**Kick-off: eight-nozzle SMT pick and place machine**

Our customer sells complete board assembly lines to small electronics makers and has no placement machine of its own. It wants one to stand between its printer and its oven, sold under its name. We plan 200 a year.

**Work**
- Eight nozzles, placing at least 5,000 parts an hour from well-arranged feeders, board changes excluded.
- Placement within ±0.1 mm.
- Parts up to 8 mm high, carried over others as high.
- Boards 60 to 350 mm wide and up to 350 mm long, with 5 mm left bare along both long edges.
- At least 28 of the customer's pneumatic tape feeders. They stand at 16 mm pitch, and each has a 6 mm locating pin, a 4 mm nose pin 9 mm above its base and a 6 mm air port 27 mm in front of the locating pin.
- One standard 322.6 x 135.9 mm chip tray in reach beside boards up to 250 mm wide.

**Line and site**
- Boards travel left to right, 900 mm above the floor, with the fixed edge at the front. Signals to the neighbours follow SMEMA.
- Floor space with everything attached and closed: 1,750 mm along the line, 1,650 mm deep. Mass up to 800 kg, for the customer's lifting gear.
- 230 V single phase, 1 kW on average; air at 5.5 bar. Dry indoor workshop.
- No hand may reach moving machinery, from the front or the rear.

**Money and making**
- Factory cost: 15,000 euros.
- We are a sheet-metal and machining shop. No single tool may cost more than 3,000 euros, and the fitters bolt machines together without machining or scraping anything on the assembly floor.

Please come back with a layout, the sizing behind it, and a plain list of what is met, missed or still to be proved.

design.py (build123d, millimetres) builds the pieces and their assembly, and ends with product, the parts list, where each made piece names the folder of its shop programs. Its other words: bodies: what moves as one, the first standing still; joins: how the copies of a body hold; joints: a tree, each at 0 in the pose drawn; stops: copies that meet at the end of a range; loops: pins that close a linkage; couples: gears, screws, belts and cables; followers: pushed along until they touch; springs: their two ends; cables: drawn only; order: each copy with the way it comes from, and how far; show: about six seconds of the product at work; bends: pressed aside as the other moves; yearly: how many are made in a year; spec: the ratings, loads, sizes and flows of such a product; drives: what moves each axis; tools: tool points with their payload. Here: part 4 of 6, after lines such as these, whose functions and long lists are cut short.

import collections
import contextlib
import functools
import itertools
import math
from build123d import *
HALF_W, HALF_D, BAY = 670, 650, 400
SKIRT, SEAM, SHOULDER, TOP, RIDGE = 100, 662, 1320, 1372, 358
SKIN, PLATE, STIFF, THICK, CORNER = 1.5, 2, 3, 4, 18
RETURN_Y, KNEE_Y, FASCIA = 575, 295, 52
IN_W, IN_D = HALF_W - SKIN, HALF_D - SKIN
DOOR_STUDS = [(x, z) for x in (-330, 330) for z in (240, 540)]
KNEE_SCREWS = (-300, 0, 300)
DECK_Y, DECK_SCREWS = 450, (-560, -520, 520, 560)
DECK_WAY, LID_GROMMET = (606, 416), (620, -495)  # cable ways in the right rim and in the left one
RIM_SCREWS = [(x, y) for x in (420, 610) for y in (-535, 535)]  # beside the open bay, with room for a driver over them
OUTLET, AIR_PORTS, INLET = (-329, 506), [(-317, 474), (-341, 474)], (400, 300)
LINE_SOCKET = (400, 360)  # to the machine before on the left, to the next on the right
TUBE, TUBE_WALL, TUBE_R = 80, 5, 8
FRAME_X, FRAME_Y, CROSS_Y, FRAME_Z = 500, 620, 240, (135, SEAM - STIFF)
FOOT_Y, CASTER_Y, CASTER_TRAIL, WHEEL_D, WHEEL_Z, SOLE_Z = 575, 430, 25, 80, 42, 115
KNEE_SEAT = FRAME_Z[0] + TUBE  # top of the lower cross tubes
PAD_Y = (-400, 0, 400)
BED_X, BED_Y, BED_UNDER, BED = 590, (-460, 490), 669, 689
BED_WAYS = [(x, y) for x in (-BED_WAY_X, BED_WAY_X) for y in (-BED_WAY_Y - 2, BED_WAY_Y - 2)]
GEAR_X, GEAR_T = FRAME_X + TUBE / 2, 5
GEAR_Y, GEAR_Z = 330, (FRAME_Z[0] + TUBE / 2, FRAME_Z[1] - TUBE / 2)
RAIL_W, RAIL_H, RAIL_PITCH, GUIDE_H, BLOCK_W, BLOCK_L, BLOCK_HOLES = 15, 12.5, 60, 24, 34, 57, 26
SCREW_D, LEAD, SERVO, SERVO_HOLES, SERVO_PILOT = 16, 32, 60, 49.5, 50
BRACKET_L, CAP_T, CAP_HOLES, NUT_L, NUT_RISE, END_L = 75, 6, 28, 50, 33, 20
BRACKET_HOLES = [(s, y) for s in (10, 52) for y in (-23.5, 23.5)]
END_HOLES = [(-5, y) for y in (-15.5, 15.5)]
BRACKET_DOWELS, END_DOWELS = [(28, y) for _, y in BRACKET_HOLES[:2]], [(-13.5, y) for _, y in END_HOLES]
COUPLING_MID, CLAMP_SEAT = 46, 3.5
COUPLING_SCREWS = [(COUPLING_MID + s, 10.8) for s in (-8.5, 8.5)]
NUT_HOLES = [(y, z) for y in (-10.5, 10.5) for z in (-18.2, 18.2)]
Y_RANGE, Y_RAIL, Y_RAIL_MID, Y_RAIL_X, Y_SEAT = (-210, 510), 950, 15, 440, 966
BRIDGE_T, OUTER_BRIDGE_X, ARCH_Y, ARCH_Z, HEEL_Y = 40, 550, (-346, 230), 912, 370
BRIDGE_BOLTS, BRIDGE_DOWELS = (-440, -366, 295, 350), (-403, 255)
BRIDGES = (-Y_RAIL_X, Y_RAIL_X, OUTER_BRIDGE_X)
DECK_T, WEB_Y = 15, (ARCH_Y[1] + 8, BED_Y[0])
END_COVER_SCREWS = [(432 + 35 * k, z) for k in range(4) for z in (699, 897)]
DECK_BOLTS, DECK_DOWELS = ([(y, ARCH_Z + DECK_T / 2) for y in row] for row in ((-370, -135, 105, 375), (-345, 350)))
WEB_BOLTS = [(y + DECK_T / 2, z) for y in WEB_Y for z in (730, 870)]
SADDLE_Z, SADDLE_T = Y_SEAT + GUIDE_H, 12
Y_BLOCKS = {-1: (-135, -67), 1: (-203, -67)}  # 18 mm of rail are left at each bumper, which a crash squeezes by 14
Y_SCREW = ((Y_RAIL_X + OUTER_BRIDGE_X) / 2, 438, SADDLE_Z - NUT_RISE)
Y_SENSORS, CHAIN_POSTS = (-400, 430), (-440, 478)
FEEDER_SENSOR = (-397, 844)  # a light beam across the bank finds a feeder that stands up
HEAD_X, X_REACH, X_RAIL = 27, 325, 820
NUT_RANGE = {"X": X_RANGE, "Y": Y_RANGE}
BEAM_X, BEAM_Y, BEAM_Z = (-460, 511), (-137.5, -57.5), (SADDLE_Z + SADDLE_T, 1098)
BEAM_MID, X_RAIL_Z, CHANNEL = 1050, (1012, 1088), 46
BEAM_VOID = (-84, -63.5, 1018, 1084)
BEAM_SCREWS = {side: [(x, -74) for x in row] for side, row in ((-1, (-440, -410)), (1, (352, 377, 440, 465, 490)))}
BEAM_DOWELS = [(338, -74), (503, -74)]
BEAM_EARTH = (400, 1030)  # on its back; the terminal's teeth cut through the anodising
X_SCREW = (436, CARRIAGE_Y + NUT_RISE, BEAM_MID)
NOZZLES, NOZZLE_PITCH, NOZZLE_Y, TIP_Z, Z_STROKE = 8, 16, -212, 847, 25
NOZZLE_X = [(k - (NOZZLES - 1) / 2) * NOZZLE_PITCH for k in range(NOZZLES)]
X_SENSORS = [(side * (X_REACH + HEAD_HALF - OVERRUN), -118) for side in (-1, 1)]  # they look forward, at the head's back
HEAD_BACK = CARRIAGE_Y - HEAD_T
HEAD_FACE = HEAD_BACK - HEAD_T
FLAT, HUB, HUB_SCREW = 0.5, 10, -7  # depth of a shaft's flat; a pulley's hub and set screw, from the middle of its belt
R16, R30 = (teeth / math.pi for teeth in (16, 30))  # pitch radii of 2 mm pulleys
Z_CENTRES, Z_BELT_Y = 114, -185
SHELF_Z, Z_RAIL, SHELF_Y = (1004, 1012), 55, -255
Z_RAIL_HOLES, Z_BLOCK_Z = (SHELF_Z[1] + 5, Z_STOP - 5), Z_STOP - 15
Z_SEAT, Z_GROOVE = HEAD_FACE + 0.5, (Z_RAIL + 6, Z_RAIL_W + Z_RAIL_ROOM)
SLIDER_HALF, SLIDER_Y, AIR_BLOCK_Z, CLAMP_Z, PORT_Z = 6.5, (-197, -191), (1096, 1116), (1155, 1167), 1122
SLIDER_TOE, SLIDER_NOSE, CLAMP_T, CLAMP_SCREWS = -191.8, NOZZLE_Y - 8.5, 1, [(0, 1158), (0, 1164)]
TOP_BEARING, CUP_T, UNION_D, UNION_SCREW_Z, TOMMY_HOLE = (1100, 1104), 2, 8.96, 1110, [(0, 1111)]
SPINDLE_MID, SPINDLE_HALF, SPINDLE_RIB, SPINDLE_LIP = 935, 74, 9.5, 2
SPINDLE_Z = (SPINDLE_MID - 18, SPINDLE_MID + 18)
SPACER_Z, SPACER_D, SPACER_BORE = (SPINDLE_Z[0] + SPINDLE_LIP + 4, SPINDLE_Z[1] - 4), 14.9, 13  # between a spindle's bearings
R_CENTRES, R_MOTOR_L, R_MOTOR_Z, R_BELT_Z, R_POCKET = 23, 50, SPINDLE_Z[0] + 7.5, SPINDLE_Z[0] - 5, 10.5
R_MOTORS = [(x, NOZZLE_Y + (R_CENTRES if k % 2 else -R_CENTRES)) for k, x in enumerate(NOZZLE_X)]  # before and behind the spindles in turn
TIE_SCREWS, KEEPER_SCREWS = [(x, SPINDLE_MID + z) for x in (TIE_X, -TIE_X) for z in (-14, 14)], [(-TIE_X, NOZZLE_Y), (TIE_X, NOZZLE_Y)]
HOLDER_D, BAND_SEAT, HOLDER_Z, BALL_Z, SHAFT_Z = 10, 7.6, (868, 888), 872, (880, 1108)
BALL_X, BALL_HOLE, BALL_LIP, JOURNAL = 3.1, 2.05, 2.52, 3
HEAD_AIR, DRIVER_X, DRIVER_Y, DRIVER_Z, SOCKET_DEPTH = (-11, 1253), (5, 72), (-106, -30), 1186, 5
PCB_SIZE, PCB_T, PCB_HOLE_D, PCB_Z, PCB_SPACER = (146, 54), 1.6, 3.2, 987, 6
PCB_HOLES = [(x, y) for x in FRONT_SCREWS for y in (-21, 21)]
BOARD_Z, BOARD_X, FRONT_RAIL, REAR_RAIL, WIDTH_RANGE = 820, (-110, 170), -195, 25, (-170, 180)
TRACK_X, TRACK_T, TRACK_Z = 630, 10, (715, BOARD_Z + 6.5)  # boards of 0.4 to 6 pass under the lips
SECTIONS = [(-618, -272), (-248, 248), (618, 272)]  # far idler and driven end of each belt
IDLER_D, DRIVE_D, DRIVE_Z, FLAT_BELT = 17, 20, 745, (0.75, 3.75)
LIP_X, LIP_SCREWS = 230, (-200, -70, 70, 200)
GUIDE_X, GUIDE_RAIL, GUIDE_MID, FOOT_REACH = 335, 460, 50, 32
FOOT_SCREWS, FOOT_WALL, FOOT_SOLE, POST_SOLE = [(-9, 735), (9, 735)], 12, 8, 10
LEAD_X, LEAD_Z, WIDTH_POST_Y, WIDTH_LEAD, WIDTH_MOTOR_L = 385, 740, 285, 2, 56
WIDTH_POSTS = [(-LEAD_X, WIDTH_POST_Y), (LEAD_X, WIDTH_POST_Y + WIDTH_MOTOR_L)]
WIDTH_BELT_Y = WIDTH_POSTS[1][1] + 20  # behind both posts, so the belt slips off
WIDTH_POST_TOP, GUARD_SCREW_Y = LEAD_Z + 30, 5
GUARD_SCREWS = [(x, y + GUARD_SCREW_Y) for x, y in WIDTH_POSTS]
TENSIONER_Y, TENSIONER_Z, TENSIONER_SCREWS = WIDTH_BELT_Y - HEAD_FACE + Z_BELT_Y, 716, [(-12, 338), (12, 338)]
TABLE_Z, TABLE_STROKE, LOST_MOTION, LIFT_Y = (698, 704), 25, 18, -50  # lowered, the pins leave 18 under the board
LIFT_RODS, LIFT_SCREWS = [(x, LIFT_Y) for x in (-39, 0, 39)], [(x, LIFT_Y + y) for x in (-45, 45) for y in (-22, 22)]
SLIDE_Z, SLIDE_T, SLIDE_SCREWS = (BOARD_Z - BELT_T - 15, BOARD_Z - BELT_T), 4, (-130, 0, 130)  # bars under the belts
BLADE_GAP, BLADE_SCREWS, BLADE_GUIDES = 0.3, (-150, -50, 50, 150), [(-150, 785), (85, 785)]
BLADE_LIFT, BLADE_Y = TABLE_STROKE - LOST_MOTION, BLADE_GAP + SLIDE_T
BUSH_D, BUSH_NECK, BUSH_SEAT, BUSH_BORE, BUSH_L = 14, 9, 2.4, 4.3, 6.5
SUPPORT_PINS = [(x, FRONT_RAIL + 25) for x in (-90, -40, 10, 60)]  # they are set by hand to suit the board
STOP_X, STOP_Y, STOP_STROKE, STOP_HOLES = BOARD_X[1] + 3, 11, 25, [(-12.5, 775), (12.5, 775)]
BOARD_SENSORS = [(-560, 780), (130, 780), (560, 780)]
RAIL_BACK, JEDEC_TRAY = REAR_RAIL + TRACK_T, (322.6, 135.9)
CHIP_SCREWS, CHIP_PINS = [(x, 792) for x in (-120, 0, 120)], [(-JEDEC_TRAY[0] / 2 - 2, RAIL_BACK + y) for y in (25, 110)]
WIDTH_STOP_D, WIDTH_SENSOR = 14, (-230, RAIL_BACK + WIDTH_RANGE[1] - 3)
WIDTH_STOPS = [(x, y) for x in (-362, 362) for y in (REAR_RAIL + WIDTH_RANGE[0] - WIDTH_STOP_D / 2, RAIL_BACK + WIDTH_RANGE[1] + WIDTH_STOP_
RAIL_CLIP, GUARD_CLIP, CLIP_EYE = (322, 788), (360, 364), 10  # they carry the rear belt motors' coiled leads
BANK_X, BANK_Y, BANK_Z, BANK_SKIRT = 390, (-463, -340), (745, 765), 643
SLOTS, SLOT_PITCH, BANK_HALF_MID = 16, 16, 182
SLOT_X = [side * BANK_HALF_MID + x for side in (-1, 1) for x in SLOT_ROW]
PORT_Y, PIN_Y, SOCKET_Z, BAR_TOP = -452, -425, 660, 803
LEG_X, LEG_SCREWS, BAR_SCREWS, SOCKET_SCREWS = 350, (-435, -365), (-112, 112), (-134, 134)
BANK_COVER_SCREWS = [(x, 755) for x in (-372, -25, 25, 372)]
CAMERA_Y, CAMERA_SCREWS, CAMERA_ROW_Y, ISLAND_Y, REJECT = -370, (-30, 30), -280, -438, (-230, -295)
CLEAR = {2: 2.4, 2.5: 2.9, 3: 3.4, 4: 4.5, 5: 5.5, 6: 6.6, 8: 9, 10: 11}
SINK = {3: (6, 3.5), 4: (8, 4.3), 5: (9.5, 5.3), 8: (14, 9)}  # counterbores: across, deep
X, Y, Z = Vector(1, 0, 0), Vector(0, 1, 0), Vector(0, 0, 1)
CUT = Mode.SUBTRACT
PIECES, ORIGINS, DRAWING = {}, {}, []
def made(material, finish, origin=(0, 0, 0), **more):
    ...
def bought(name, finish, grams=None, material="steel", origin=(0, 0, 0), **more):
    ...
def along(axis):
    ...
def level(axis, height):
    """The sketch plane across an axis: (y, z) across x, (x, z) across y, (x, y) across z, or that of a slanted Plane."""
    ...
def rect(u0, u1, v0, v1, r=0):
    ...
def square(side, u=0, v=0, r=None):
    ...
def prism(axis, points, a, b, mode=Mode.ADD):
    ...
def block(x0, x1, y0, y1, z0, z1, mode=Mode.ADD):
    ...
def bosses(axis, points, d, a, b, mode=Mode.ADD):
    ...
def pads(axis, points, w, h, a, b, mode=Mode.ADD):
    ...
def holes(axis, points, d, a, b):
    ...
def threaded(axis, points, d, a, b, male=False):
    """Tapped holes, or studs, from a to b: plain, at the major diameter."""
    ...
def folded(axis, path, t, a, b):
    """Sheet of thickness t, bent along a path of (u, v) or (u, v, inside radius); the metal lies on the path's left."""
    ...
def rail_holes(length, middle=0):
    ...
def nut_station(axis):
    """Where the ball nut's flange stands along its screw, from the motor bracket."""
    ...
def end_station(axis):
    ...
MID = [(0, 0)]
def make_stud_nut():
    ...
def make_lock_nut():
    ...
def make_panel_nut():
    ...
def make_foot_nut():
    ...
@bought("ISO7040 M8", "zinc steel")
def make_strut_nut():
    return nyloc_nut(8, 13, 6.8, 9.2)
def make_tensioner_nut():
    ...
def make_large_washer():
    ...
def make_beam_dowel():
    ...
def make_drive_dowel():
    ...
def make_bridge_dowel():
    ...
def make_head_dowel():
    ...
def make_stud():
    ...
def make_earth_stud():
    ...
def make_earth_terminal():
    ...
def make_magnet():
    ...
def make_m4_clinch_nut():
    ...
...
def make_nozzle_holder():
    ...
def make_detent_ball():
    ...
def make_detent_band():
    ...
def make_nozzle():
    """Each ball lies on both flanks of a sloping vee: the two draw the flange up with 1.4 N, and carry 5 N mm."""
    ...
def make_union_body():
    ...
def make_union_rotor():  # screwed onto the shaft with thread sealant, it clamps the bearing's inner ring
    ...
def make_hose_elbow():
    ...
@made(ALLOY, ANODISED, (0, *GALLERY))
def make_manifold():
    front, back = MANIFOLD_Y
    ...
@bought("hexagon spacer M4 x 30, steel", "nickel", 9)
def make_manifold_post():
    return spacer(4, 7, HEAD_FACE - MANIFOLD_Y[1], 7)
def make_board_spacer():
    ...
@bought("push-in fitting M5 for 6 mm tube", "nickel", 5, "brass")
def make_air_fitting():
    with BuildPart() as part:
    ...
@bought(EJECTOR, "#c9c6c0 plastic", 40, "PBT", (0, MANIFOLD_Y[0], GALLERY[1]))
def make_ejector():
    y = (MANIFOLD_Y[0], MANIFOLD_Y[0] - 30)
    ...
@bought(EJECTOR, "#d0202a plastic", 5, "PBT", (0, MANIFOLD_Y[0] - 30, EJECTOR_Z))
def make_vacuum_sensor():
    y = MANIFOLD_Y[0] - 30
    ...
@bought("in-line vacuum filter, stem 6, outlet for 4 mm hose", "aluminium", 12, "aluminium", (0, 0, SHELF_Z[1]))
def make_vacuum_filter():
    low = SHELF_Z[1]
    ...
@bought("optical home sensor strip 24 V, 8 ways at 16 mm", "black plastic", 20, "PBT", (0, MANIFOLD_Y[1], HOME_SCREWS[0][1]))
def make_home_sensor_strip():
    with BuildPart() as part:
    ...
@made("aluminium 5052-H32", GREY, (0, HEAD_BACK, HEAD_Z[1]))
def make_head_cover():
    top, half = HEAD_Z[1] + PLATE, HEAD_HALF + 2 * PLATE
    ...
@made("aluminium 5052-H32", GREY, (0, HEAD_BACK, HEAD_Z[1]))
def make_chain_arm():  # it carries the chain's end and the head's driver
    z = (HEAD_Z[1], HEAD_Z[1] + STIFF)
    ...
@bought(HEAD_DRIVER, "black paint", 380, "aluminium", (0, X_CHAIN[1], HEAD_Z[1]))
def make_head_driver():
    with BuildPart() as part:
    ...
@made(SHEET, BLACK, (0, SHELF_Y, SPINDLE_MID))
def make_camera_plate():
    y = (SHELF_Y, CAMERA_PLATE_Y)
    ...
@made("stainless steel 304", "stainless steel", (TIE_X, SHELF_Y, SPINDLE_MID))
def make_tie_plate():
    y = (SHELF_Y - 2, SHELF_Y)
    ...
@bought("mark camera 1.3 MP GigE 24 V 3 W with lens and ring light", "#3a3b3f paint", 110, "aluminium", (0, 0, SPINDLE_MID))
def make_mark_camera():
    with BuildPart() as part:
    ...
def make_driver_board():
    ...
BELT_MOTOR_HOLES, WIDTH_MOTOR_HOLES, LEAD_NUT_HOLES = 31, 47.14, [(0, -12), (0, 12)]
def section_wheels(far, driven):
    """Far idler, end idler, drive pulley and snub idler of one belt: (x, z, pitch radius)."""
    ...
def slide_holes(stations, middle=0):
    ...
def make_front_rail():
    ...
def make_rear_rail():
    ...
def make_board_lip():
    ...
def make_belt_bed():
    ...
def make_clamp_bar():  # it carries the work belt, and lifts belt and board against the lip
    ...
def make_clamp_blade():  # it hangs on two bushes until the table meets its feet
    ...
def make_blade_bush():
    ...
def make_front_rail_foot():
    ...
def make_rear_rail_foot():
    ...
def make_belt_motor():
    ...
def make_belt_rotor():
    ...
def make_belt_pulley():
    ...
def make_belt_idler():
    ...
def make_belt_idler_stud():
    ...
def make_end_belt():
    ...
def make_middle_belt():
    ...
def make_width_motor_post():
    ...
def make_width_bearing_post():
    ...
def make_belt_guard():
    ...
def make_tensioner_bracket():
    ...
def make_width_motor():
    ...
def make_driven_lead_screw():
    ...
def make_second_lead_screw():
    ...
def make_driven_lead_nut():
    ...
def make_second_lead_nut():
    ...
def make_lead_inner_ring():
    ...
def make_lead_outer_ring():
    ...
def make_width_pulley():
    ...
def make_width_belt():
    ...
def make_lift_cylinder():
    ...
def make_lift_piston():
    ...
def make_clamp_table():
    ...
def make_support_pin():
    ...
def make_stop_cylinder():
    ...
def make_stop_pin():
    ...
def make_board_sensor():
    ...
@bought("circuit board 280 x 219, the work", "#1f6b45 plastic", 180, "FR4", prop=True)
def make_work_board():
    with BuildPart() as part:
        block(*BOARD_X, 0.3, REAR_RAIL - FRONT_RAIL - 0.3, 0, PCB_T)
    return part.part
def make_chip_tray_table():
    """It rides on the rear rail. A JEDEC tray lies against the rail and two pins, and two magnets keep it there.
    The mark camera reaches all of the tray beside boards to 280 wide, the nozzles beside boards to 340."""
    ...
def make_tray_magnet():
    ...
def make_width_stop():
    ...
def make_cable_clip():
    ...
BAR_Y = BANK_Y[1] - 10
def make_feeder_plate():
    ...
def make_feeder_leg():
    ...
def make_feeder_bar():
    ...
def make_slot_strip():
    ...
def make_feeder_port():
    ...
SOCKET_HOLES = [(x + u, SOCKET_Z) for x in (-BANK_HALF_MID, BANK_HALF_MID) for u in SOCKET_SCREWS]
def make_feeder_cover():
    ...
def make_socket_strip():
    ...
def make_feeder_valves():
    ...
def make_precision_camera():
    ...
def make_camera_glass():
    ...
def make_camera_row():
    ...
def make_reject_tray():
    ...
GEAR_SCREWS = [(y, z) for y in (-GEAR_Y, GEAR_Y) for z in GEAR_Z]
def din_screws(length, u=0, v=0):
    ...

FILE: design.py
def gear_plate(half, fixings):
    prism("x", rect(-half, half, GEAR_Z[0] - 15, GEAR_Z[1] + 15, 5), 0, GEAR_T)
    holes("x", GEAR_SCREWS, 7, 0, GEAR_T)
    holes("x", [FAN], 115, 0, GEAR_T)
    prism("x", cable_way(0, 0, GEAR_WAY_Z), 0, GEAR_T, CUT)
    threaded("x", fixings + square(FAN_HOLES, *FAN), 4, GEAR_T, 0)


@made(ALLOY, "aluminium", (0, 0, GEAR_Z[0]))
def make_power_plate():
    with BuildPart() as part:
        gear_plate(470, ear_holes(POWER_GEAR) + DRIVE_FEET + din_screws(*UPPER_DIN) + din_screws(*LOWER_DIN))
        holes("x", [EARTH], 4, 0, GEAR_T)
    return part.part


@made(ALLOY, "aluminium", (0, 0, GEAR_Z[0]))
def make_air_plate():
    with BuildPart() as part:
        gear_plate(345, ear_holes(AIR_GEAR))
        threaded("x", [(IO_BOARD[0] + u, IO_BOARD[1] + v) for u, v in PCB_HOLES], 3, GEAR_T, 0)
    return part.part


def din_section(wall):
    """Top-hat rail 35 x 7.5 to EN 60715: its sheet, or with no wall all that it takes up."""
    half = [(13.5, 0), (13.5, 6.5), (17.5, 6.5), (17.5, 7.5)] + [(13.5 - wall, 7.5), (13.5 - wall, wall)] * bool(wall)
    return half + [(-y, z) for y, z in half[::-1]]


def din_rail(length):
    with BuildPart() as part:
        prism("x", din_section(1), -length / 2, length / 2)
        holes("z", din_screws(length), CLEAR[4], 0, 1)
    return part.part


@bought("top-hat rail 35 x 7.5 x 320", "zinc steel")
def make_upper_din_rail():
    return din_rail(UPPER_DIN[0])


@bought("top-hat rail 35 x 7.5 x 280", "zinc steel")
def make_lower_din_rail():
    return din_rail(LOWER_DIN[0])


def gear_box(name, ribs=0):
    """A cased unit with a terminal ledge at each end, and a rail clip or two fixing ears."""
    w, length, h, _ = GEAR[name]
    with BuildPart() as part:
        block(-w / 2, w / 2, -length / 2, length / 2, 2 * (name in RAIL_GEAR), h)
        pads("z", [(0, -length / 2), (0, length / 2)], w, 20, 0.7 * h, h, CUT)
        if ribs:
            pads("z", [((k - (ribs - 1) / 2) * w / (ribs + 1), 0) for k in range(ribs)], 3, 0.4 * length, h - 3, h, CUT)
        if name in RAIL_GEAR:
            prism("x", din_section(0), -w / 2, w / 2, CUT)
        else:
            prism("z", rect(-10, 10, -length / 2 - 14, length / 2 + 14, 3), 0, EAR)
            holes("z", [(0, -length / 2 - 7), (0, length / 2 + 7)], CLEAR[4], 0, EAR)
    return part.part


@bought("circuit breaker 230 V C16, 2 poles, rail clip", "white plastic", 220, "PA6")
def make_breaker():
    return gear_box("Breaker", 2)


@bought("mains filter 230 V 16 A, rail clip", "zinc steel", 300)
def make_mains_filter():
    return gear_box("Mains filter")


@bought("contactor 230 V 18 A, coil 24 V, mirror contact, rail clip", "grey plastic", 380, "PA6")
def make_contactor():
    return gear_box("Contactor", 3)


@bought("safety relay 24 V, two channels, instant and delayed contacts, feedback loop, manual reset, rail clip", "yellow plastic", 330, "PA6")
def make_safety_relay():
    return gear_box("Safety relay")


def drive_socket(name):
    return 20 * DRIVE_SOCKETS.index(name) - 50


@bought("servo drive 230 V 400 W, 2.8 A, 8.4 A peak, with control supply input, safe torque off, dynamic brake and braking resistor", "dark grey plastic", 1000, "PC")
def make_servo_drive():
    front = GEAR["Servo drive"][2]
    with BuildPart() as part:
        add(gear_box("Servo drive"))
        pads("z", [(0, drive_socket(name)) for name in DRIVE_SOCKETS], 22, 13, front - SOCKET_DEPTH, front, CUT)
    return part.part


@made("galvanised steel DX51D", "zinc steel", (DRIVE_SEAT, DRIVE_FEET[1][1], 0))
def make_drive_bracket():
    with BuildPart() as part:
        folded("y", [(DRIVE_SEAT, 110), (DRIVE_SEAT, 0), (DRIVE_SEAT + 45, 0)], STIFF, DRIVE_FEET[0][1] - 15, DRIVE_FEET[-1][1] + 15)
        holes("z", DRIVE_FEET, CLEAR[4], 0, STIFF)
        threaded("x", [p[::-1] for p in ear_holes(SERVO_GEAR)], 4, DRIVE_SEAT, DRIVE_SEAT + STIFF)
    return part.part


@bought("enclosed power supply 230 V to 24 V 200 W", "aluminium", 600, "aluminium")
def make_logic_supply():
    return gear_box("Logic supply", 8)


@bought("enclosed power supply 230 V to 36 V 500 W", "aluminium", 1000, "aluminium")
def make_stepper_supply():
    return gear_box("Stepper supply", 8)


@bought("covered terminal block 24 A, 30 ways, with fuses, rail clip", "grey plastic", 350, "PA6")
def make_terminal_block():
    return gear_box("Terminal block", 12)


@bought("supply terminal block 230 V 24 A, 3 ways, with a cover of its own, rail clip", "yellow plastic", 60, "PA6")
def make_mains_terminal():
    return gear_box("Mains terminal")


@bought("industrial computer 230 V 150 W", "dark grey paint", 6000)
def make_computer():
    return gear_box("Computer", 12)


@bought("motion controller 24 V 10 W, 32 axes on EtherCAT, 48 inputs, trigger and SMEMA outputs, RS-422 port", "dark grey paint", 700)
def make_motion_controller():
    return gear_box("Motion controller", 6)


@bought("PoE network switch 24 V 65 W, 8 ports, 60 W for cameras", "dark grey paint", 550)
def make_network_switch():
    return gear_box("Network switch")


@bought("stepper driver 36 V, 8 axes of 3 A, encoder inputs", "black paint", 800, "aluminium")
def make_stepper_driver():
    return gear_box("Stepper driver", 8)


@bought("two 5/2 solenoid valves 24 V 2 W on a base, with throttles and a regulator", "aluminium", 300, "aluminium")
def make_cylinder_valves():
    return gear_box("Cylinder valves", 1)


@bought("3/2 soft-start and dump valve 24 V 2 W, normally vented, three outlets", "aluminium", 280, "aluminium")
def make_dump_valve():
    return gear_box("Dump valve")


@bought("air distributor, 8 push-in outlets", "aluminium", 220, "aluminium")
def make_air_distributor():
    return gear_box("Air distributor")


@bought("air filter and regulator 1 MPa with shut-off valve, gauge and pressure switch", "aluminium", 450, "aluminium")
def make_air_set():
    w, length, h, _ = GEAR["Air set"]
    with BuildPart() as part:
        prism("z", rect(-10, 10, -length / 2 - 14, length / 2 + 14, 3), 0, EAR)
        block(-w / 2, w / 2, -10, 40, 0, h)
        bosses("y", [(0, 35)], 40, -length / 2 + 5, -10)  # bowl
        bosses("y", [(0, 35)], 32, 40, length / 2 - 5)  # knob
        bosses("z", [(0, 15)], 40, h, h + 20)  # gauge
        holes("z", [(0, -length / 2 - 7), (0, length / 2 + 7)], CLEAR[4], 0, EAR)
    return part.part


@bought("fan 120 x 25 with finger guard, 24 V 3 W", "black plastic", 180, "PBT")
def make_fan():
    with BuildPart() as part:
        prism("z", square(120, r=6), 0, 25)
        holes("z", MID, 115, 0, 25)
        bosses("z", MID, 44, 2, 25)
        with BuildSketch(Plane.XY.offset(22)), PolarLocations(40, 24):
            Rectangle(38, 3)
        extrude(amount=3)
        holes("z", square(FAN_HOLES), CLEAR[4], 0, 25)
    return part.part


# ---------------------------------------------------------------- Building the machine, step by step

PLACES, BODIES = {}, {"frame": []}
JOINS, JOINTS, STOPS, LOOPS, COUPLES, FOLLOWERS, BENDS, DRIVES, TOOLS, SPRINGS, CABLES, ORDER = ([] for _ in range(12))
NO_BOARD = {"stop pin": -STOP_STROKE, "board": TRACK_X + 170}
BENCHES, FRAMES = [ORDER], [(Location(), "frame")]
# Cap screws are of class 12.9, button screws 10.9. All on the gantry, the head and the conveyor go in with threadlocker.
CAP, BUTTON, SET = ("Cap screw", "ISO4762"), ("Button screw", "ISO7380"), ("Set screw", "ISO4026")
HERE, ABOUT = Location(), Rot(0, 0, 180)


def at(point, z=Z, x=None):
    return Plane(Vector(point), x or (Y if abs(z.X) > 0.9 else X), z).location


def spot(*point):
    return [round(c, 3) for c in (FRAMES[-1][0] * Pos(*point)).position]


def heading(way):
    return [round(c, 5) for c in (Location((0, 0, 0), FRAMES[-1][0].orientation) * Pos(way)).position]


@contextlib.contextmanager
def within(location=HERE, body=None):
    """What follows is placed in that frame, and moves with that body."""
    FRAMES.append((FRAMES[-1][0] * location, body or FRAMES[-1][1]))
    yield
    FRAMES.pop()


@contextlib.contextmanager
def bench(name, way, travel):
    """What follows is built aside, and goes in as one."""
    BENCHES.append([])
    yield
    steps = BENCHES.pop()
    BENCHES[-1].append({"group": name, "steps": steps})
    put(["@" + name], way, travel)


@contextlib.contextmanager
def reached_by(*moves):
    """What follows goes in from outside the covers; the moves lead there from near its place."""
    first = len(BENCHES[-1])
    yield
    for step in BENCHES[-1][first:]:
        step["path"] = [list(Vector(step.pop("from")) * step.pop("travel")), *map(heading, moves)]

def place(make, location=HERE, body=None):
    title = make if isinstance(make, str) else make.title
    PLACES.setdefault(title, []).append(FRAMES[-1][0] * location * Pos(ORIGINS.get(title, Vector())))
    name = f"{title}-{len(PLACES[title])}"
    BODIES.setdefault(body or FRAMES[-1][1], []).append(name)
    return name


def put(names, way, travel=0):
    """One step: the copies come from that way, or go on in place."""
    # "wound" stands for an endless belt or band that is slipped over its wheels, "opened" for a chain link that snaps on
    how = {"in_place": way} if isinstance(way, str) else {"from": heading(way), "travel": travel}
    BENCHES[-1].append({"put": list(names), **(how if BENCHES[-1] else {})})
    return names


def fit(make, location=HERE, way=Z, travel=40, body=None, **joins):
    """Puts one copy in; weld=, press=, glue= and the like name what it is joined to."""
    name = put([place(make, location, body)], way, travel)[0]
    for kind, others in joins.items():
        JOINS.extend([name, other, kind] for other in ([others] if isinstance(others, str) else others))
    return name


def fit_row(make, axis, points, height, side, travel=30, **joins):
    """Like copies on one face, each with its z toward that side."""
    way = along(axis) * side
    names = put([place(make, at(level(axis, height).from_local_coords(p), way)) for p in points], way, travel)
    JOINS.extend([name, other, kind] for kind, other in joins.items() for name in names)
    return names


def screws(kind, d, length, axis, points, height, side=1):
    title = f"{kind[0]} M{d}x{length}"
    PIECES[title] = {"bought": f"{kind[1]} M{d}x{length}", "finish": "nickel"}
    return fit_row(title, axis, points, height, side, length + 10)


def joint(name, kind, on, point, axis, moves=None, **more):
    JOINTS.append({"name": name, "type": kind, "on": on, "moves": moves or name, "at": spot(*point), "axis": heading(axis), **more})


def stop(name, value, *between):
    STOPS.append({"joint": name, "at": value, "between": list(between)})


def bearing(rings, location, way, turning, seat=None, shaft=None):
    inner, outer = put([place(rings[0], location, turning), place(rings[1], location)], way, 30)
    JOINS.extend([a, b, "press"] for a, b in ((outer, seat), (inner, shaft)) if b)
    return inner, outer


def fit_pulley(make, location, body, bore, screw_z=HUB_SCREW, way=Z):
    """It slides on to the step of the shaft's flat, and its set screw holds it there."""
    with within(location, body):
        wheel = fit(make, HERE, way, 30)
        screws(SET, 3, 4, "x", [(0, screw_z)], bore / 2 - FLAT + 4)
    return wheel


EARTHS = {}


def fit_earth_terminal(name, point, way, seat):
    with within(at(point, way)):
        fit(make_earth_terminal, Pos(0, 0, seat), Z, 12)
        fit(make_stud_nut, Pos(0, 0, seat + 1), Z, 12)
        EARTHS[name] = [Vector(spot(9, 0, seat + z)) for z in (8, 28)]


def fit_earth(name, sheet, point, way):
    """A stud, welded on before coating and masked, with the terminal of that part's earth lead."""
    fit(make_earth_stud, at(point, way), way, 15, weld=sheet)
    fit_earth_terminal(name, point, way, 1)


def build_frame():
    bottom, top = GEAR_Z
    floor = fit(make_floor_plate)
    fit_row(make_m4_clinch_nut, "z", ear_holes(FLOOR_GEAR), FRAME_Z[0] - PLATE, -1, press=floor)
    sides = (HERE, ABOUT)
    low = [fit(make_bottom_tube, side * Pos(FRAME_X, 0, bottom), weld=floor) for side in sides]
    crosses = [fit(make_cross_tube, Pos(0, y, bottom), Z, 100, weld=low + [floor]) for y in (-CROSS_Y, CROSS_Y)]
    high = []
    for side, rail in zip(sides, low):
        with within(side * Pos(FRAME_X, 0, 0)):
            posts = [fit(make_frame_post, Pos(0, y, (bottom + top) / 2), weld=rail) for y in (-FOOT_Y, -CROSS_Y, CROSS_Y, FOOT_Y)]
            high.append(fit(make_top_tube, Pos(0, 0, top), weld=posts))
            for y in PAD_Y:
                fit(make_bed_pad, Pos(0, y, 0), weld=high[-1])
            for end in sides:
                fit(make_sole_plate, end, -Z, weld=rail)
    for y in (-CROSS_Y, CROSS_Y):
        fit(make_cross_tube, Pos(0, y, top), Z, 100, weld=high)
    for turn, side, end, cross in zip(sides, ("right", "left"), ("front", "rear"), crosses):
        with within(turn):
            fit_earth(f"{side} frame", floor, (600, -420, FRAME_Z[0]), Z)
            fit_earth(f"{end} frame", cross, (330, 20 - CROSS_Y, bottom + TUBE / 2), Z)
    for k, corner in enumerate(Pos(x, 0, 0) * end for x in (-FRAME_X, FRAME_X) for end in sides):
        with within(corner):
            fork, wheel, axle, stem = f"caster fork {k + 1}", f"caster {k + 1}", (0, CASTER_Y + CASTER_TRAIL, WHEEL_Z), Pos(0, CASTER_Y, 0)
            put([place(make_caster_stem, stem), place(make_caster_fork, stem, fork), place(make_caster_wheel, at(axle, X), wheel)], -Z, 30)
            joint(fork, "hinge", "frame", (0, CASTER_Y, 105), Z)
            joint(wheel, "hinge", fork, axle, X)
            with within(Pos(0, FOOT_Y, 0)), bench(f"foot {k + 1}", -Z, 130):
                put([place(make_foot), place(make_foot_pad)], Z)
                fit(make_foot_nut, at((0, 0, SOLE_Z), -Z), Z, 150)


def fit_gear(makes, length):
    for make in makes:
        for u, v in GEAR[make.title][3]:
            fit(make, Pos(u, v, 0), Z, 150)
    screws(BUTTON, 4, length, "z", ear_holes({make.title: GEAR[make.title] for make in makes}), EAR)


def fit_driver_board():
    """The board stands on four spacers over z = 0."""
    fit_row(make_board_spacer, "z", PCB_HOLES, 0, 1)
    fit(make_driver_board, Pos(0, 0, PCB_SPACER))
    screws(BUTTON, 3, 5, "z", PCB_HOLES, PCB_SPACER + PCB_T)


def build_electrics():
    with within(Pos(0, 0, FRAME_Z[0])):
        fit_gear([make_computer, make_motion_controller, make_network_switch, make_stepper_driver], 8)
    for side, make, makes in ((ABOUT, make_power_plate, [make_logic_supply, make_stepper_supply]),
                              (HERE, make_air_plate, [make_air_set, make_air_distributor, make_cylinder_valves, make_dump_valve])):
        with within(side * Pos(GEAR_X, 0, 0)):
            with bench(make.title.lower(), X, 200):
                plate = fit(make)
                with within(level("x", GEAR_T).location):
                    if make is make_power_plate:
                        fit_studs(plate, "z", [EARTH], -GEAR_T, 1)
                        fit_earth_terminal("supply", (*EARTH, 0), Z, 0)
                        fit_din_rail(make_upper_din_rail, UPPER_DIN, [make_safety_relay, make_contactor, make_mains_filter, make_breaker])
                        fit_din_rail(make_lower_din_rail, LOWER_DIN, [make_terminal_block, make_mains_terminal])
                        with bench("servo drives", Z, 150):
                            fit(make_drive_bracket)
                            with within(at((DRIVE_SEAT, 0, 0), -X, Z)):
                                fit_gear([make_servo_drive], 8)
                        screws(BUTTON, 4, 8, "z", DRIVE_FEET, STIFF)
                    else:
                        with within(Pos(*IO_BOARD)):
                            fit_driver_board()
                    fit(make_plate_grommet, Pos(0, GEAR_WAY_Z, 0), snap=plate)
                    fit_gear(makes, 8)
                    fit(make_fan, Pos(*FAN))  # the right one draws air in through its service panel, the left one blows it out
                    screws(CAP, 4, 30, "z", square(FAN_HOLES, *FAN), 25)
            screws(BUTTON, 5, 10, "x", GEAR_SCREWS, GEAR_T)


def fit_din_rail(make, sizes, units):
    rail = fit(make, Pos(*sizes[1:]))
    screws(BUTTON, 4, 6, "z", din_screws(*sizes), 1)
    for unit in units:
        for point in GEAR[unit.title][3]:
            fit(unit, Pos(*point), -X, sizes[0], clamp=rail)


def build_lower_covers():
    for end, turn in (("front", HERE), ("rear", ABOUT)):
        with within(turn):
            with bench(f"{end} knee panel", -Y, 450):
                panel = fit(make_knee_panel)
                frame = fit(make_knee_frame, HERE, Y, 100, weld=panel)  # spot welds
                fit_earth(f"{end} knee panel", panel, (380, SKIN - KNEE_Y, 300), Y)
                if end == "rear":
                    fit_row(make_m4_clinch_nut, "y", DOOR_STUDS, 2 * SKIN - KNEE_Y, 1, press=frame)
                with bench(f"{end} cover", -Y, 40):
                    cover = fit(make_knee_cover if end == "front" else make_rear_cover)
                    fit_earth(f"{end} cover", cover, (220, SKIN - KNEE_Y, 300), Y)
                    if end == "front":
                        fit_studs(cover, "y", DOOR_STUDS, -KNEE_Y, 1)
                if end == "front":
                    fit_row(make_stud_nut, "y", DOOR_STUDS, 2 * SKIN - KNEE_Y, 1)
                else:
                    screws(BUTTON, 4, 6, "y", DOOR_STUDS, -KNEE_Y, -1)
            screws(BUTTON, 5, 8, "z", [(x, -CROSS_Y) for x in KNEE_SCREWS], FRAME_Z[1] + SKIN)
            with reached_by(Y * 55, Z * 550):
                screws(BUTTON, 5, 8, "z", [(x, -CROSS_Y) for x in KNEE_SCREWS], KNEE_SEAT + SKIN)
    for side, hand, turn in ((1, "right", HERE), (-1, "left", ABOUT)):
        shift = Pos(0 if side > 0 else -2 * BAY - SKIN, 0, 0)
        with bench(f"{hand} lower housing", Z, 600):
            with within(turn):
                shell = fit(make_lower_housing)
                fit(make_hatch_frame, HERE, -X, 300, weld=shell)  # spot welds
                fit_earth(f"{hand} lower housing", shell, (IN_W, -600, 200), -X)
                with bench(f"{hand} lower rim", Z, 40):
                    top = fit(make_lower_rim if side > 0 else make_power_bay_top, weld=shell)
                    fit_row(make_m5_clinch_nut, "z", RIM_SCREWS, SEAM - STIFF, -1, press=top)
            front, _ = (fit(cheek, shift, -X * side, weld=[shell, top]) for cheek in (make_front_cheek, make_rear_cheek))
            fit(make_oval_grommet, at((side * BAY, *OUTLET), -X * side), -X * side, snap=front)
            fit_row(make_air_outlet, "x", AIR_PORTS, side * BAY, -side)
            fit_row(make_lock_nut, "x", AIR_PORTS, side * (BAY + SKIN), side)
            fit_row(make_air_inlet if side > 0 else make_mains_gland, "x", [INLET], side * BAY, -side)
            fit_row(make_line_socket, "x", [LINE_SOCKET], side * BAY, -side)
            fit_row(make_panel_nut, "x", [INLET, LINE_SOCKET], side * (BAY + SKIN), side)
            if side > 0:
                for end in (-1, 1):
                    fit(make_rim_grommet, at((DECK_WAY[0], end * DECK_WAY[1], SEAM), Z, Y), snap=top)
            else:
                fit(make_sealing_grommet, turn * Pos(*LID_GROMMET, SEAM), snap=top)
        screws(BUTTON, 5, 8, "z", [(side * FRAME_X, y) for y in DECK_SCREWS], SEAM)


def fit_studs(sheet, axis, points, height, side):
    """Clinch studs, pressed in from the face that shows."""
    way = along(axis) * side
    names = put([place(make_stud, at(level(axis, height).from_local_coords(p), way)) for p in points], -way, 20)
    JOINS.extend([name, sheet, "press"] for name in names)


def fit_guide(make, length, stations, body):
    """A rail along x on z = 0; its blocks run on from the -x end."""
    fit(make)
    screws(CAP, 4, 16, "z", [(x, 0) for x in rail_holes(length)], 7)
    for x in sorted(stations, reverse=True):
        fit(make_guide_block, Pos(x, 0, 0), -X, x + length / 2 + BLOCK_L, body)


def build_screw_drive(axis, make_screw, make_ring, seat, carrier, moved):
    """Servo, coupling, bearings, ball screw and nut along x, about the screw's axis."""
    turning, reach, nut_s, end_s = f"{axis} screw", NUT_RANGE[axis], nut_station(axis), end_station(axis)
    fit_row(make_drive_dowel, "z", drive_seats(axis, BRACKET_DOWELS, END_DOWELS), -SERVO / 2 - 6, 1, press=seat)
    with bench(f"{axis} drive", Z, 100):
        fit(make_motor_bracket)
        bearing((make_thrust_inner_ring, make_thrust_outer_ring), at((0, 0, 0), X), -X, turning)
        cap = fit(make_bearing_cap, HERE, -X)
        screws(CAP, 4, 16, "x", square(CAP_HOLES), -CAP_T, -1)
        near = fit(make_ring, at((-CAP_T, 0, 0), -X), -X, glue=cap)
        screw, ball_nut = put([place(make_screw, HERE, turning), place(make_ball_nut, Pos(nut_s, 0, 0), moved)], -X, 100)
        fit(make_bearing_nut, at((16, 0, 0), X), X, 80, turning)
        with within(Pos(nut_s, 0, 0), moved):
            housing = fit(make_nut_housing, HERE, -X, nut_s - end_s + 40)
            screws(CAP, 4, 20, "x", NUT_HOLES, 0)
        with within(Pos(end_s, 0, 0)):
            with bench(f"{axis} end block", -X, 70):
                end = fit(make_end_block)
                far = fit(make_ring, at((0, 0, 0), X), X, glue=end)
            # The bearing is pressed on while the screw's drive end is still bare, and stands on the anvil.
            bearing((make_end_inner_ring, make_end_outer_ring), at((-10, 0, 0), -X), -X, turning, shaft=screw)
        coupling = fit(make_coupling, HERE, X, 80, turning, clamp=screw)
        motor = put([place(make_servo_motor, Pos(BRACKET_L, 0, 0)), place(make_servo_rotor, Pos(BRACKET_L, 0, 0), turning)], X, 50)
        screws(CAP, 5, 16, "x", square(SERVO_HOLES), BRACKET_L + 7)
        with within(body=turning):
            screws(CAP, 4, 12, "z", COUPLING_SCREWS, CLAMP_SEAT)  # 5 kN each: the smaller hub holds 12 N m, against 3.8 at the peak
        JOINS.append([coupling, motor[1], "clamp"])
    screws(CAP, 5, 50, "z", BRACKET_HOLES, 10)
    screws(CAP, 5, 55, "z", [(end_s + s, v) for s, v in END_HOLES], 17)
    joint(axis, "slide", carrier, (nut_s, 0, 0), X, moved, range=list(reach))
    joint(turning, "hinge", carrier, (8, 0, 0), X)
    stop(axis, reach[0], housing, far)
    stop(axis, reach[1], ball_nut, near)
    COUPLES.append({"follows": turning, "drive": axis, "ratio": -360 / LEAD, "between": [screw, ball_nut], "unit": True})
    thrust = 1.27 * 0.9 * math.tau / LEAD * 1000
    DRIVES.append({"joint": axis, "by": motor, "rated": round(thrust), "peak": round(3 * thrust), "speed": 3000 / 60 * LEAD})


def build_bed():
    with bench("bed", Z, 100):
        bed = fit(make_bed)
        for point in BED_WAYS:
            fit(make_bed_grommet, Pos(*point, BED), snap=bed)
        fit_row(make_bridge_dowel, "z", [(x, y) for x in BRIDGES[:2] for y in BRIDGE_DOWELS], BED - 12, 1, press=bed)
        fit(make_rail_bridge, Pos(BRIDGES[0], 0, 0))
        with bench("right support", Z, 60):
            inner = fit(make_rail_bridge, Pos(BRIDGES[1], 0, 0))
            fit_row(make_drive_dowel, "x", DECK_DOWELS, WELL_X[0] - 6, 1, press=inner)
            deck = fit(make_screw_deck, HERE, X)
            for y in WEB_Y:
                fit(make_bridge_web, Pos(Y_SCREW[0], y, 0), X, 90)
            with bench("outer bridge", X, 40):
                outer = fit(make_outer_bridge, Pos(BRIDGES[2], 0, 0))
                fit_row(make_drive_dowel, "x", DECK_DOWELS, WELL_X[1] + 6, -1, press=outer)
            screws(CAP, 6, 120, "x", DECK_BOLTS + WEB_BOLTS, OUTER_BRIDGE_X + BRIDGE_T / 2)
        screws(CAP, 8, 35, "z", [(x, y) for x in BRIDGES for y in BRIDGE_BOLTS], BED_UNDER, -1)
        lift = put([place(make_lift_cylinder), place(make_lift_piston, body="clamp")], -Z, 60)
        screws(BUTTON, 6, 30, "z", LIFT_SCREWS, BED)
    for point in itertools.product((-FRAME_X, FRAME_X), PAD_Y):
        screws(CAP, 10, 30, "z", [point], BED)
    DRIVES.append({"joint": "clamp", "by": lift, "rated": 180, "peak": 200, "speed": 50})  # regulated to 0.25 MPa
    for side in (-1, 1):
        with within(at((side * Y_RAIL_X, Y_RAIL_MID, Y_SEAT), Z, Y)):
            fit_guide(make_y_rail, Y_RAIL, [y - Y_RAIL_MID for y in Y_BLOCKS[side]], "beam")
    with within(at(Y_SCREW, Z, Y)):
        build_screw_drive("Y", make_y_ball_screw, make_y_bumper, deck, "frame", "beam")
    fit(make_bridge_cover, HERE, -Y)
    screws(BUTTON, 5, 12, "y", END_COVER_SCREWS, BED_Y[0] - STIFF, -1)
    for y in Y_SENSORS:
        fit_sensor(make_limit_sensor, at((OUTER_BRIDGE_X, y, Y_SEAT), Z, Y))
    for side in (-1, 1):
        fit_sensor(make_feeder_sensor, at((side * (Y_RAIL_X - BRIDGE_T / 2), *FEEDER_SENSOR), -X * side))
    return bed


def fit_sensor(make, location):
    with within(location):
        fit(make)
        screws(CAP, 3, 20, "z", sensor_holes(MID), 12)


def fit_clamp_blade(name, inner, side, table, band):
    carrier, way, lifted = FRAMES[-1][1], Y * side, f"{name} blade"
    bush = fit_row(make_blade_bush, "y", BLADE_GUIDES, inner, side)[0]
    with within(body=lifted), bench(lifted, way, 30):
        bar = fit(make_clamp_bar, Pos(0, inner + side * (BLADE_GAP + SLIDE_T / 2), 0))
        blade = fit(make_clamp_blade, Pos(0, inner + side * (BLADE_Y + PLATE / 2), 0), way)
        screws(BUTTON, 3, 5, "y", slide_holes(BLADE_SCREWS), inner + side * (BLADE_Y + PLATE), side)
    fit_row(make_large_washer, "y", BLADE_GUIDES, inner + side * BUSH_L, side)
    screws(BUTTON, 4, 16, "y", BLADE_GUIDES, inner + side * (BUSH_L + 1), side)
    joint(lifted, "slide", carrier, (0, inner + side * BLADE_Y, BLADE_GUIDES[0][1]), Z, range=[0, BLADE_LIFT], after=NO_BOARD)
    for end in (0, BLADE_LIFT):
        stop(lifted, end, blade, bush)
    FOLLOWERS.append({"joint": lifted, "between": [blade, table], "toward": -1})
    BENDS.append([band, bar])


def fit_rail_gear(name, inner, side, table):
    """Motors, idlers, belts, their beds, clamp blade, lip and feet of a conveyor rail whose inner face looks toward that side of y."""
    body, way, outer = FRAMES[-1][1], Y * side, inner - side * TRACK_T
    for section, (far, driven) in zip(("entry", "work", "exit"), SECTIONS):
        wheels, drive = section_wheels(far, driven), f"{name} {section} belt"
        x, z = wheels[2][:2]
        motor = put([place(make_belt_motor, at((x, outer, z), way)), place(make_belt_rotor, at((x, outer, z), way), drive)], -way, 30)
        screws(CAP, 3, 10, "y", square(BELT_MOTOR_HOLES, x, z), inner - side * SINK[3][1], side)
        wheel = fit_pulley(make_belt_pulley, at((x, inner, z), way), drive, 5, 9)
        joint(drive, "hinge", body, (x, outer, z), Y)
        DRIVES.append({"joint": drive, "by": motor, "rated": 0.35, "peak": 0.5, "speed": 1600})
        idlers = {}
        for k, (u, v, r) in enumerate(wheels[:2] + wheels[3:]):
            idler, seat = f"{drive} idler {k + 1}", at((u, inner, v), way)
            idlers[idler] = put([place(make_belt_idler_stud, seat), place(make_belt_idler, seat, idler)], way, 20)[1], r < 0
            joint(idler, "hinge", body, (u, inner + 3 * side, v), Y)
        if section != "work":
            fit(make_belt_bed, Pos((far + driven) / 2, inner + side * SLIDE_T / 2, 0), way)
            screws(BUTTON, 3, 10, "y", slide_holes(SLIDE_SCREWS, (far + driven) / 2), inner + side * SLIDE_T, side)
        lay = Pos(driven, inner + side * sum(FLAT_BELT) / 2, 0) * (HERE if far > driven else ABOUT)
        band = fit(make_middle_belt if section == "work" else make_end_belt, lay, "wound")
        COUPLES.extend({"follows": idler, "drive": drive, "between": [copy, wheel], "belt": band, **({"crossed": True} if back else {})}
                       for idler, (copy, back) in idlers.items())
        if section == "work":
            fit_clamp_blade(name, inner, side, table, band)
    with within(Pos(0, inner, 0) * (ABOUT if side > 0 else HERE)):
        fit(make_board_lip)
        screws(BUTTON, 3, 8, "z", [(x, TRACK_T / 2) for x in LIP_SCREWS], TRACK_Z[1] + 2)
    for x in (-GUIDE_X, GUIDE_X):
        fit(make_front_rail_foot if side > 0 else make_rear_rail_foot, Pos(x, outer, 0) * (ABOUT if side > 0 else HERE), -way)
    screws(CAP, 5, 16, "y", [(x + u, z) for x in (-GUIDE_X, GUIDE_X) for u, z in FOOT_SCREWS], inner - side * SINK[5][1], side)


def build_conveyor():
    with within(body="clamp"):
        table = fit(make_clamp_table)
        screws(BUTTON, 6, 16, "z", LIFT_RODS, TABLE_Z[1])
        for x, y in SUPPORT_PINS:
            fit(make_support_pin, Pos(x, y, 0), magnet=table)
    joint("clamp", "slide", "frame", (0, LIFT_Y, BED_UNDER), Z, range=[0, TABLE_STROKE], after=NO_BOARD)
    block_y, rings = RAIL_BACK + FOOT_REACH, (make_lead_inner_ring, make_lead_outer_ring)
    for x in (-GUIDE_X, GUIDE_X):
        with within(at((x, GUIDE_MID, BED), Z, Y)):
            fit_guide(make_width_rail, GUIDE_RAIL, [block_y - GUIDE_MID], "rear rail")
    leads = ((-LEAD_X, "width screw"), (LEAD_X, "second width screw"))
    with bench("front conveyor rail", Z, 80):
        rail = fit(make_front_rail)
        front_rings = [bearing(rings, at((x, FRONT_RAIL, LEAD_Z), -Y), Y, turning, seat=rail)[0] for x, turning in leads]
        fit_rail_gear("front", FRONT_RAIL, 1, table)
        for x, z in BOARD_SENSORS:
            fit_sensor(make_board_sensor, at((x, FRONT_RAIL, z), Y))
        with within(Pos(STOP_X, FRONT_RAIL + STOP_Y, 0)):
            stopper = put([place(make_stop_cylinder), place(make_stop_pin, body="stop pin")], Y, 30)
            screws(CAP, 4, 30, "y", STOP_HOLES, 10)
            joint("stop pin", "slide", "frame", (0, 0, 790), Z, range=[-STOP_STROKE, 0])
    DRIVES.append({"joint": "stop pin", "by": stopper, "rated": 80, "peak": 100, "speed": 100})
    screws(CAP, 4, 16, "z", [p for foot in FRONT_FEET for p in square(BLOCK_HOLES, *foot)], BED + FOOT_SOLE)
    with within(body="rear rail"):
        with bench("rear conveyor rail", Z, 80):
            rear_rail = fit(make_rear_rail)
            fit_rail_gear("rear", REAR_RAIL, -1, table)
            nuts = [fit(make, at((x, RAIL_BACK, LEAD_Z), Y), Y) for make, (x, _) in zip((make_driven_lead_nut, make_second_lead_nut), leads)]
            screws(CAP, 4, 12, "y", [(x, LEAD_Z + v) for x, _ in leads for _, v in LEAD_NUT_HOLES], RAIL_BACK + 5)
        screws(CAP, 4, 12, "z", [p for x in (-GUIDE_X, GUIDE_X) for p in square(BLOCK_HOLES, x, block_y)], BED + GUIDE_H + FOOT_SOLE)
    wheels = []
    for (x, y), (_, turning), front_ring in zip(WIDTH_POSTS, leads, front_rings):
        with within(Pos(x, y, 0)):
            axle, length = at((0, 0, LEAD_Z), -Y), y - FRONT_RAIL + 30
            with bench(turning, Y, length):
                if x < 0:
                    fit(make_width_motor_post)
                    motor = put([place(make_width_motor, Pos(0, 12, 0) * axle), place(make_driven_lead_screw, axle, turning)], Y, length)
                    screws(CAP, 4, 16, "y", square(WIDTH_MOTOR_HOLES, 0, LEAD_Z), 0, -1)
                    screw = motor[1]
                else:
                    post = fit(make_width_bearing_post)
                    screw = fit(make_second_lead_screw, axle, -Y, body=turning, press=bearing(rings, Pos(0, 7, 0) * axle, -Y, turning, seat=post)[0])
                wheels.append(fit_pulley(make_width_pulley, Pos(0, WIDTH_BELT_Y - y, 0) * axle, turning, 8, way=-Z))
            JOINS.append([screw, front_ring, "press"])
            screws(CAP, 6, 25, "z", WIDTH_POST_HOLES, BED + POST_SOLE)
            joint(turning, "hinge", "frame", (0, 0, LEAD_Z), Y)
    with bench("belt tensioner", Z, 60):
        fit(make_tensioner_bracket)
        idler = put([place(make_idler_stud, at((0, TENSIONER_Y, TENSIONER_Z), Y)), place(make_idler, at((0, WIDTH_BELT_Y, TENSIONER_Z), Y), "tensioner")], Y, 20)[1]
        fit_row(make_tensioner_nut, "y", [(0, TENSIONER_Z)], TENSIONER_Y - PLATE, -1)
    screws(CAP, 4, 8, "z", TENSIONER_SCREWS, BED + PLATE)
    band = fit(make_width_belt, at((0, WIDTH_BELT_Y, LEAD_Z), -Y), "wound")
    with bench("belt guard", Z, 85):
        fit(make_belt_guard)
        fit(make_cable_clip, at((*GUARD_CLIP, WIDTH_POST_TOP + SKIN), Z, Y))
        fit_row(make_stud_nut, "z", [GUARD_CLIP], WIDTH_POST_TOP, -1)
    screws(BUTTON, 4, 6, "z", GUARD_SCREWS, WIDTH_POST_TOP + SKIN)
    joint("tensioner", "hinge", "frame", (0, WIDTH_BELT_Y, TENSIONER_Z), Y)
    joint("width", "slide", "frame", (0, REAR_RAIL, LEAD_Z), Y, "rear rail", range=list(WIDTH_RANGE), after=NO_BOARD)
    COUPLES.append({"follows": "width screw", "drive": "width", "ratio": -360 / WIDTH_LEAD, "between": [motor[1], nuts[0]], "unit": True})
    COUPLES.append({"follows": "second width screw", "drive": "width screw", "between": wheels[::-1], "belt": band})
    COUPLES.append({"follows": "tensioner", "drive": "width screw", "between": [idler, wheels[0]], "belt": band})
    DRIVES.append({"joint": "width", "by": motor, "rated": 400, "peak": 650, "speed": 20})
    for end, post in zip(WIDTH_RANGE, fit_row(make_width_stop, "z", WIDTH_STOPS, BED, 1)):
        stop("width", end, rear_rail, post)
    fit_sensor(make_limit_sensor, Pos(*WIDTH_SENSOR, BED))  # the rail homes over it, 3 before its wide stop

    with within(body="rear rail"):
        fit(make_cable_clip, at((RAIL_CLIP[0], RAIL_BACK, RAIL_CLIP[1]), Y), Y)
        with bench("chip tray table", Y, 40):
            shelf = fit(make_chip_tray_table)
            fit_row(make_head_dowel, "z", CHIP_PINS, BOARD_Z - 6, 1, press=shelf)
        screws(BUTTON, 5, 12, "y", CHIP_SCREWS, RAIL_BACK + STIFF)
        length, width = JEDEC_TRAY
        fit_row(make_tray_magnet, "z", [(length / 2 + 10, RAIL_BACK + width / 2), (0, RAIL_BACK + width + 10)], BOARD_Z, 1, magnet=shelf)

def build_feeder_bank(bed):
    with within(Pos(*REJECT, BED)), bench("reject tray", Z, 60):  # it lifts off to be emptied
        tray = fit(make_reject_tray, Pos(0, 0, 3))
        fit_row(make_magnet, "z", [(x, y) for x in (-40, 40) for y in (-20, 20)], 3, -1, glue=tray, magnet=bed)
    for make, point, fixings, ear, length in ((make_camera_row, (0, CAMERA_ROW_Y), CAMERA_ROW_HOLES, 6, 16),
                                              *[(make_feeder_valves, (x, ISLAND_Y), ISLAND_HOLES, 12, 20) for x in (-BANK_HALF_MID, BANK_HALF_MID)]):
        with within(Pos(*point, BED)):
            fit(make)
            screws(CAP, 4, length, "z", fixings, ear)
    for x in (-LEG_X, LEG_X):
        fit(make_feeder_leg, Pos(x, 0, 0))
    with bench("feeder bank", Z, 100):
        plate = fit(make_feeder_plate)
        fit_row(make_feeder_port, "z", [(x, PORT_Y) for x in SLOT_X], BANK_Z[1], 1, press=plate)
        with within(Pos(0, CAMERA_Y, BANK_Z[1])):
            put([place(make_precision_camera), place(make_camera_glass)], Z, 80)
        screws(CAP, 4, 30, "z", [(x, CAMERA_Y) for x in CAMERA_SCREWS], BANK_Z[0], -1)
        for x in (-BANK_HALF_MID, BANK_HALF_MID):
            bar = fit(make_feeder_bar, Pos(x, 0, 0))
            screws(CAP, 5, 50, "z", [(x + u, BAR_Y) for u in BAR_SCREWS], BAR_TOP - SINK[5][1])
            fit(make_slot_strip, Pos(x, 0, 0), -Y, glue=bar)
    screws(CAP, 8, 80, "z", [(x, y) for x in (-LEG_X, LEG_X) for y in LEG_SCREWS], BANK_Z[1] - SINK[8][1])
    with bench("feeder cover", -Y, 60):
        fit(make_feeder_cover)
        for x in (-BANK_HALF_MID, BANK_HALF_MID):
            fit(make_socket_strip, at((x, BANK_Y[0], SOCKET_Z), -Y), Y)
        screws(BUTTON, 3, 8, "y", SOCKET_HOLES, BANK_Y[0] - SKIN, -1)
    screws(BUTTON, 4, 8, "y", BANK_COVER_SCREWS, BANK_Y[0] - SKIN, -1)


def build_beam():
    for side, make in ((-1, make_left_saddle), (1, make_right_saddle)):
        saddle_copy = fit(make)
        screws(CAP, 4, 12, "z", [p for y in Y_BLOCKS[side] for p in square(BLOCK_HOLES, side * Y_RAIL_X, y)], BEAM_Z[0] - SINK[4][1])
    screws(CAP, 5, 16, "z", Y_NUT_SCREWS, BEAM_Z[0] - SINK[5][1])
    fit_row(make_beam_dowel, "z", BEAM_DOWELS, SADDLE_Z + 1, 1, press=saddle_copy)
    with bench("X beam", Z, 100):
        beam = fit(make_beam)
        for z in X_RAIL_Z:
            with within(at((0, BEAM_Y[0], z), -Y)):
                fit_guide(make_x_rail, X_RAIL, [HEAD_X + x for x, _ in X_BLOCKS[:2]], "head")
        with within(at(X_SCREW, -Y)):
            build_screw_drive("X", make_x_ball_screw, make_bumper, beam, "beam", "head")
        for x, y in X_SENSORS:
            fit_sensor(make_limit_sensor, Pos(x, y, BEAM_Z[1]))
        fit_row(make_earth_terminal, "y", [BEAM_EARTH], BEAM_Y[1], 1)
        screws(BUTTON, 4, 6, "y", [BEAM_EARTH], BEAM_Y[1] + 1)
    screws(CAP, 6, 25, "z", BEAM_SCREWS[-1] + BEAM_SCREWS[1], BEAM_VOID[2])


def build_z_axis(n, x, motor_z, bar, shelf):
    slider, turning, idling = f"slider {n}", f"Z{n} motor", f"Z{n} idler"
    with within(Pos(x, 0, 0)):
        face, stud = at((0, HEAD_BACK, motor_z), -Y), at((0, HEAD_FACE, motor_z - Z_CENTRES), -Y)
        with bench(turning, Y, 30):
            motor = put([place(make_z_motor, face), place(make_z_rotor, face, turning)], Y)
            wheel = fit_pulley(make_z_pulley, at((0, Z_BELT_Y, motor_z), -Y), turning, 5)
        screws(CAP, 2.5, 10, "y", square(Z_MOTOR_HOLES, 0, motor_z), HEAD_FACE + SPOT_FACE, -1)
        idler = put([place(make_idler_stud, stud), place(make_idler, Pos(0, Z_BELT_Y - HEAD_FACE, 0) * stud, idling)], -Y, 20)[1]
        band = fit(make_z_belt, at((0, Z_BELT_Y, motor_z), -Y), "wound")
        guide = put([place(make_z_rail), place(make_z_block, body=slider)], -Y, 20)
        fit_row(make_rail_screw, "y", [(0, z) for z in Z_RAIL_HOLES], Z_SEAT - 2.8, -1, 18)
        BENCHES[-1][-1]["aside"] = {guide[1]: [0, 0, -10]}
        with within(body=slider):
            body = fit(make_z_slider, HERE, -Y)
            screws(CAP, 2, 10, "y", Z_BLOCK_HOLES, SLIDER_TOE, -1)
            fit(make_belt_clamp, HERE, -Y)
            screws(CAP, 2, 6, "y", CLAMP_SCREWS, SLIDER_Y[0] - CLAMP_T, -1)
        joint(f"Z{n}", "slide", "head", (0, HEAD_FACE, Z_BLOCK_Z), Z, slider, range=[-Z_STROKE, 0])
        joint(turning, "hinge", "head", (0, HEAD_BACK, motor_z), -Y)
        joint(idling, "hinge", "head", (0, Z_BELT_Y, motor_z - Z_CENTRES), -Y)
        CABLES.append({"d": 0.5, "finish": "black rubber", "through": [[slider, spot(R16, Z_BELT_Y, CLAMP_Z[1]), heading(Z)], [turning, spot(R16, Z_BELT_Y, motor_z), heading(Z)]]})
    stop(f"Z{n}", 0, body, bar)
    stop(f"Z{n}", -Z_STROKE, body, shelf)
    COUPLES.append({"follows": turning, "drive": f"Z{n}", "ratio": math.degrees(1 / R16), "cable": True})
    COUPLES.append({"follows": idling, "drive": turning, "between": [idler, wheel], "belt": band})
    DRIVES.append({"joint": f"Z{n}", "by": motor, "rated": 13, "peak": 18, "speed": 400})


def build_spindles():
    """Eight spline nuts in one block, each belted one to one to its motor, so that the encoder's index is the nozzle's zero."""
    rings, pulleys = (make_spindle_inner_ring, make_spindle_outer_ring), []
    fit(make_spindle_block)
    for n, x in enumerate(NOZZLE_X, 1):
        with within(Pos(x, NOZZLE_Y, 0)), bench(f"spindle {n}", Z, 60):
            sleeve = fit(make_spline_nut, body=f"spline {n}")
            bearing(rings, Pos(0, 0, SPINDLE_Z[0] + SPINDLE_LIP), -Z, f"spline {n}", shaft=sleeve)
            fit(make_bearing_spacer)
            bearing(rings, Pos(0, 0, SPACER_Z[1]), Z, f"spline {n}", shaft=sleeve)
            pulleys.append(fit(make_spindle_pulley, Pos(0, 0, R_BELT_Z), -Z, body=f"spline {n}", press=sleeve))
    fit(make_spindle_keeper)
    screws(BUTTON, 3, 8, "z", KEEPER_SCREWS, SPINDLE_Z[1] + PLATE)
    for n, ((x, y), driven) in enumerate(zip(R_MOTORS, pulleys), 1):
        face, turning = at((x, y, R_MOTOR_Z), -Z), f"R{n} motor"
        with bench(turning, Z, 60):
            motor = put([place(make_r_motor, face), place(make_r_rotor, face, turning)], Z)
            wheel = fit_pulley(make_r_pulley, at((x, y, R_BELT_Z), -Z), turning, 4)
        band = fit(make_r_belt, Pos(x, (y + NOZZLE_Y) / 2, R_BELT_Z), "wound")
        screws(CAP, 2, 10, "z", square(R_MOTOR_HOLES, x, y), SPINDLE_Z[0], -1)
        joint(turning, "hinge", "head", (x, y, SPINDLE_MID), Z)
        COUPLES.append({"follows": turning, "drive": f"R{n}", "between": [wheel, driven], "belt": band})
        DRIVES.append({"joint": f"R{n}", "by": motor, "rated": 0.02, "peak": 0.028, "speed": 2400})


def build_nozzle(n):
    """The spring stands free in the slider's bore; the shaft is threaded through it before it is squeezed."""
    slider, turning = f"slider {n}", f"nozzle {n}"
    with within(body=slider):
        spring = fit(make_return_spring, Pos(0, 0, SHELF_Z[1]), Z, 260)
        with bench(f"nozzle shaft {n}", Z, 390):
            fit(make_spline_shaft, body=turning)
            fit(make_spring_cup, Pos(0, 0, SPRING_TOP))
            bearing((make_air_inner_ring, make_air_outer_ring), Pos(0, 0, TOP_BEARING[0]), Z, turning)
            put([place(make_union_body), place(make_union_rotor, body=turning)], Z, 20)
            fit(make_hose_elbow, Pos(0, -NOZZLE_Y, 0), -Y)
        screws(SET, 3, 4, "y", [(0, UNION_SCREW_Z)], -UNION_D / 2 - 4, -1)
    with within(body=turning):
        with bench(f"nozzle holder {n}", -Z, 40):
            fit(make_nozzle_holder)
            nozzle = fit(make_nozzle, HERE, -Z)
            for side in (-1, 1):
                fit(make_detent_ball, Pos(side * BALL_X, 0, BALL_Z), X * side, 10)
            fit(make_detent_band, Pos(0, 0, BALL_Z - 1.4), "wound")
        screws(SET, 2.5, 3, "y", [(0, HOLDER_Z[1] - 4)], -JOURNAL / 2 - 3, -1)
    SPRINGS.append({"copy": spring, "from": ["head", spot(0, 0, SHELF_Z[1])], "to": [slider, spot(0, 0, SPRING_TOP)]})
    joint(f"R{n}", "hinge", slider, (0, 0, sum(TOP_BEARING) / 2), Z, turning, range=[-180, 180])
    joint(f"spline {n}", "slide", turning, (0, 0, SPINDLE_MID), Z, range=[0, Z_STROKE])
    LOOPS.append({"between": [f"spline {n}", "head"], "at": spot(0, 0, SPINDLE_MID), "axis": heading(Z)})
    TOOLS.append({"on": nozzle, "at": spot(0, 0, TIP_Z), "payload_kg": 0.02})
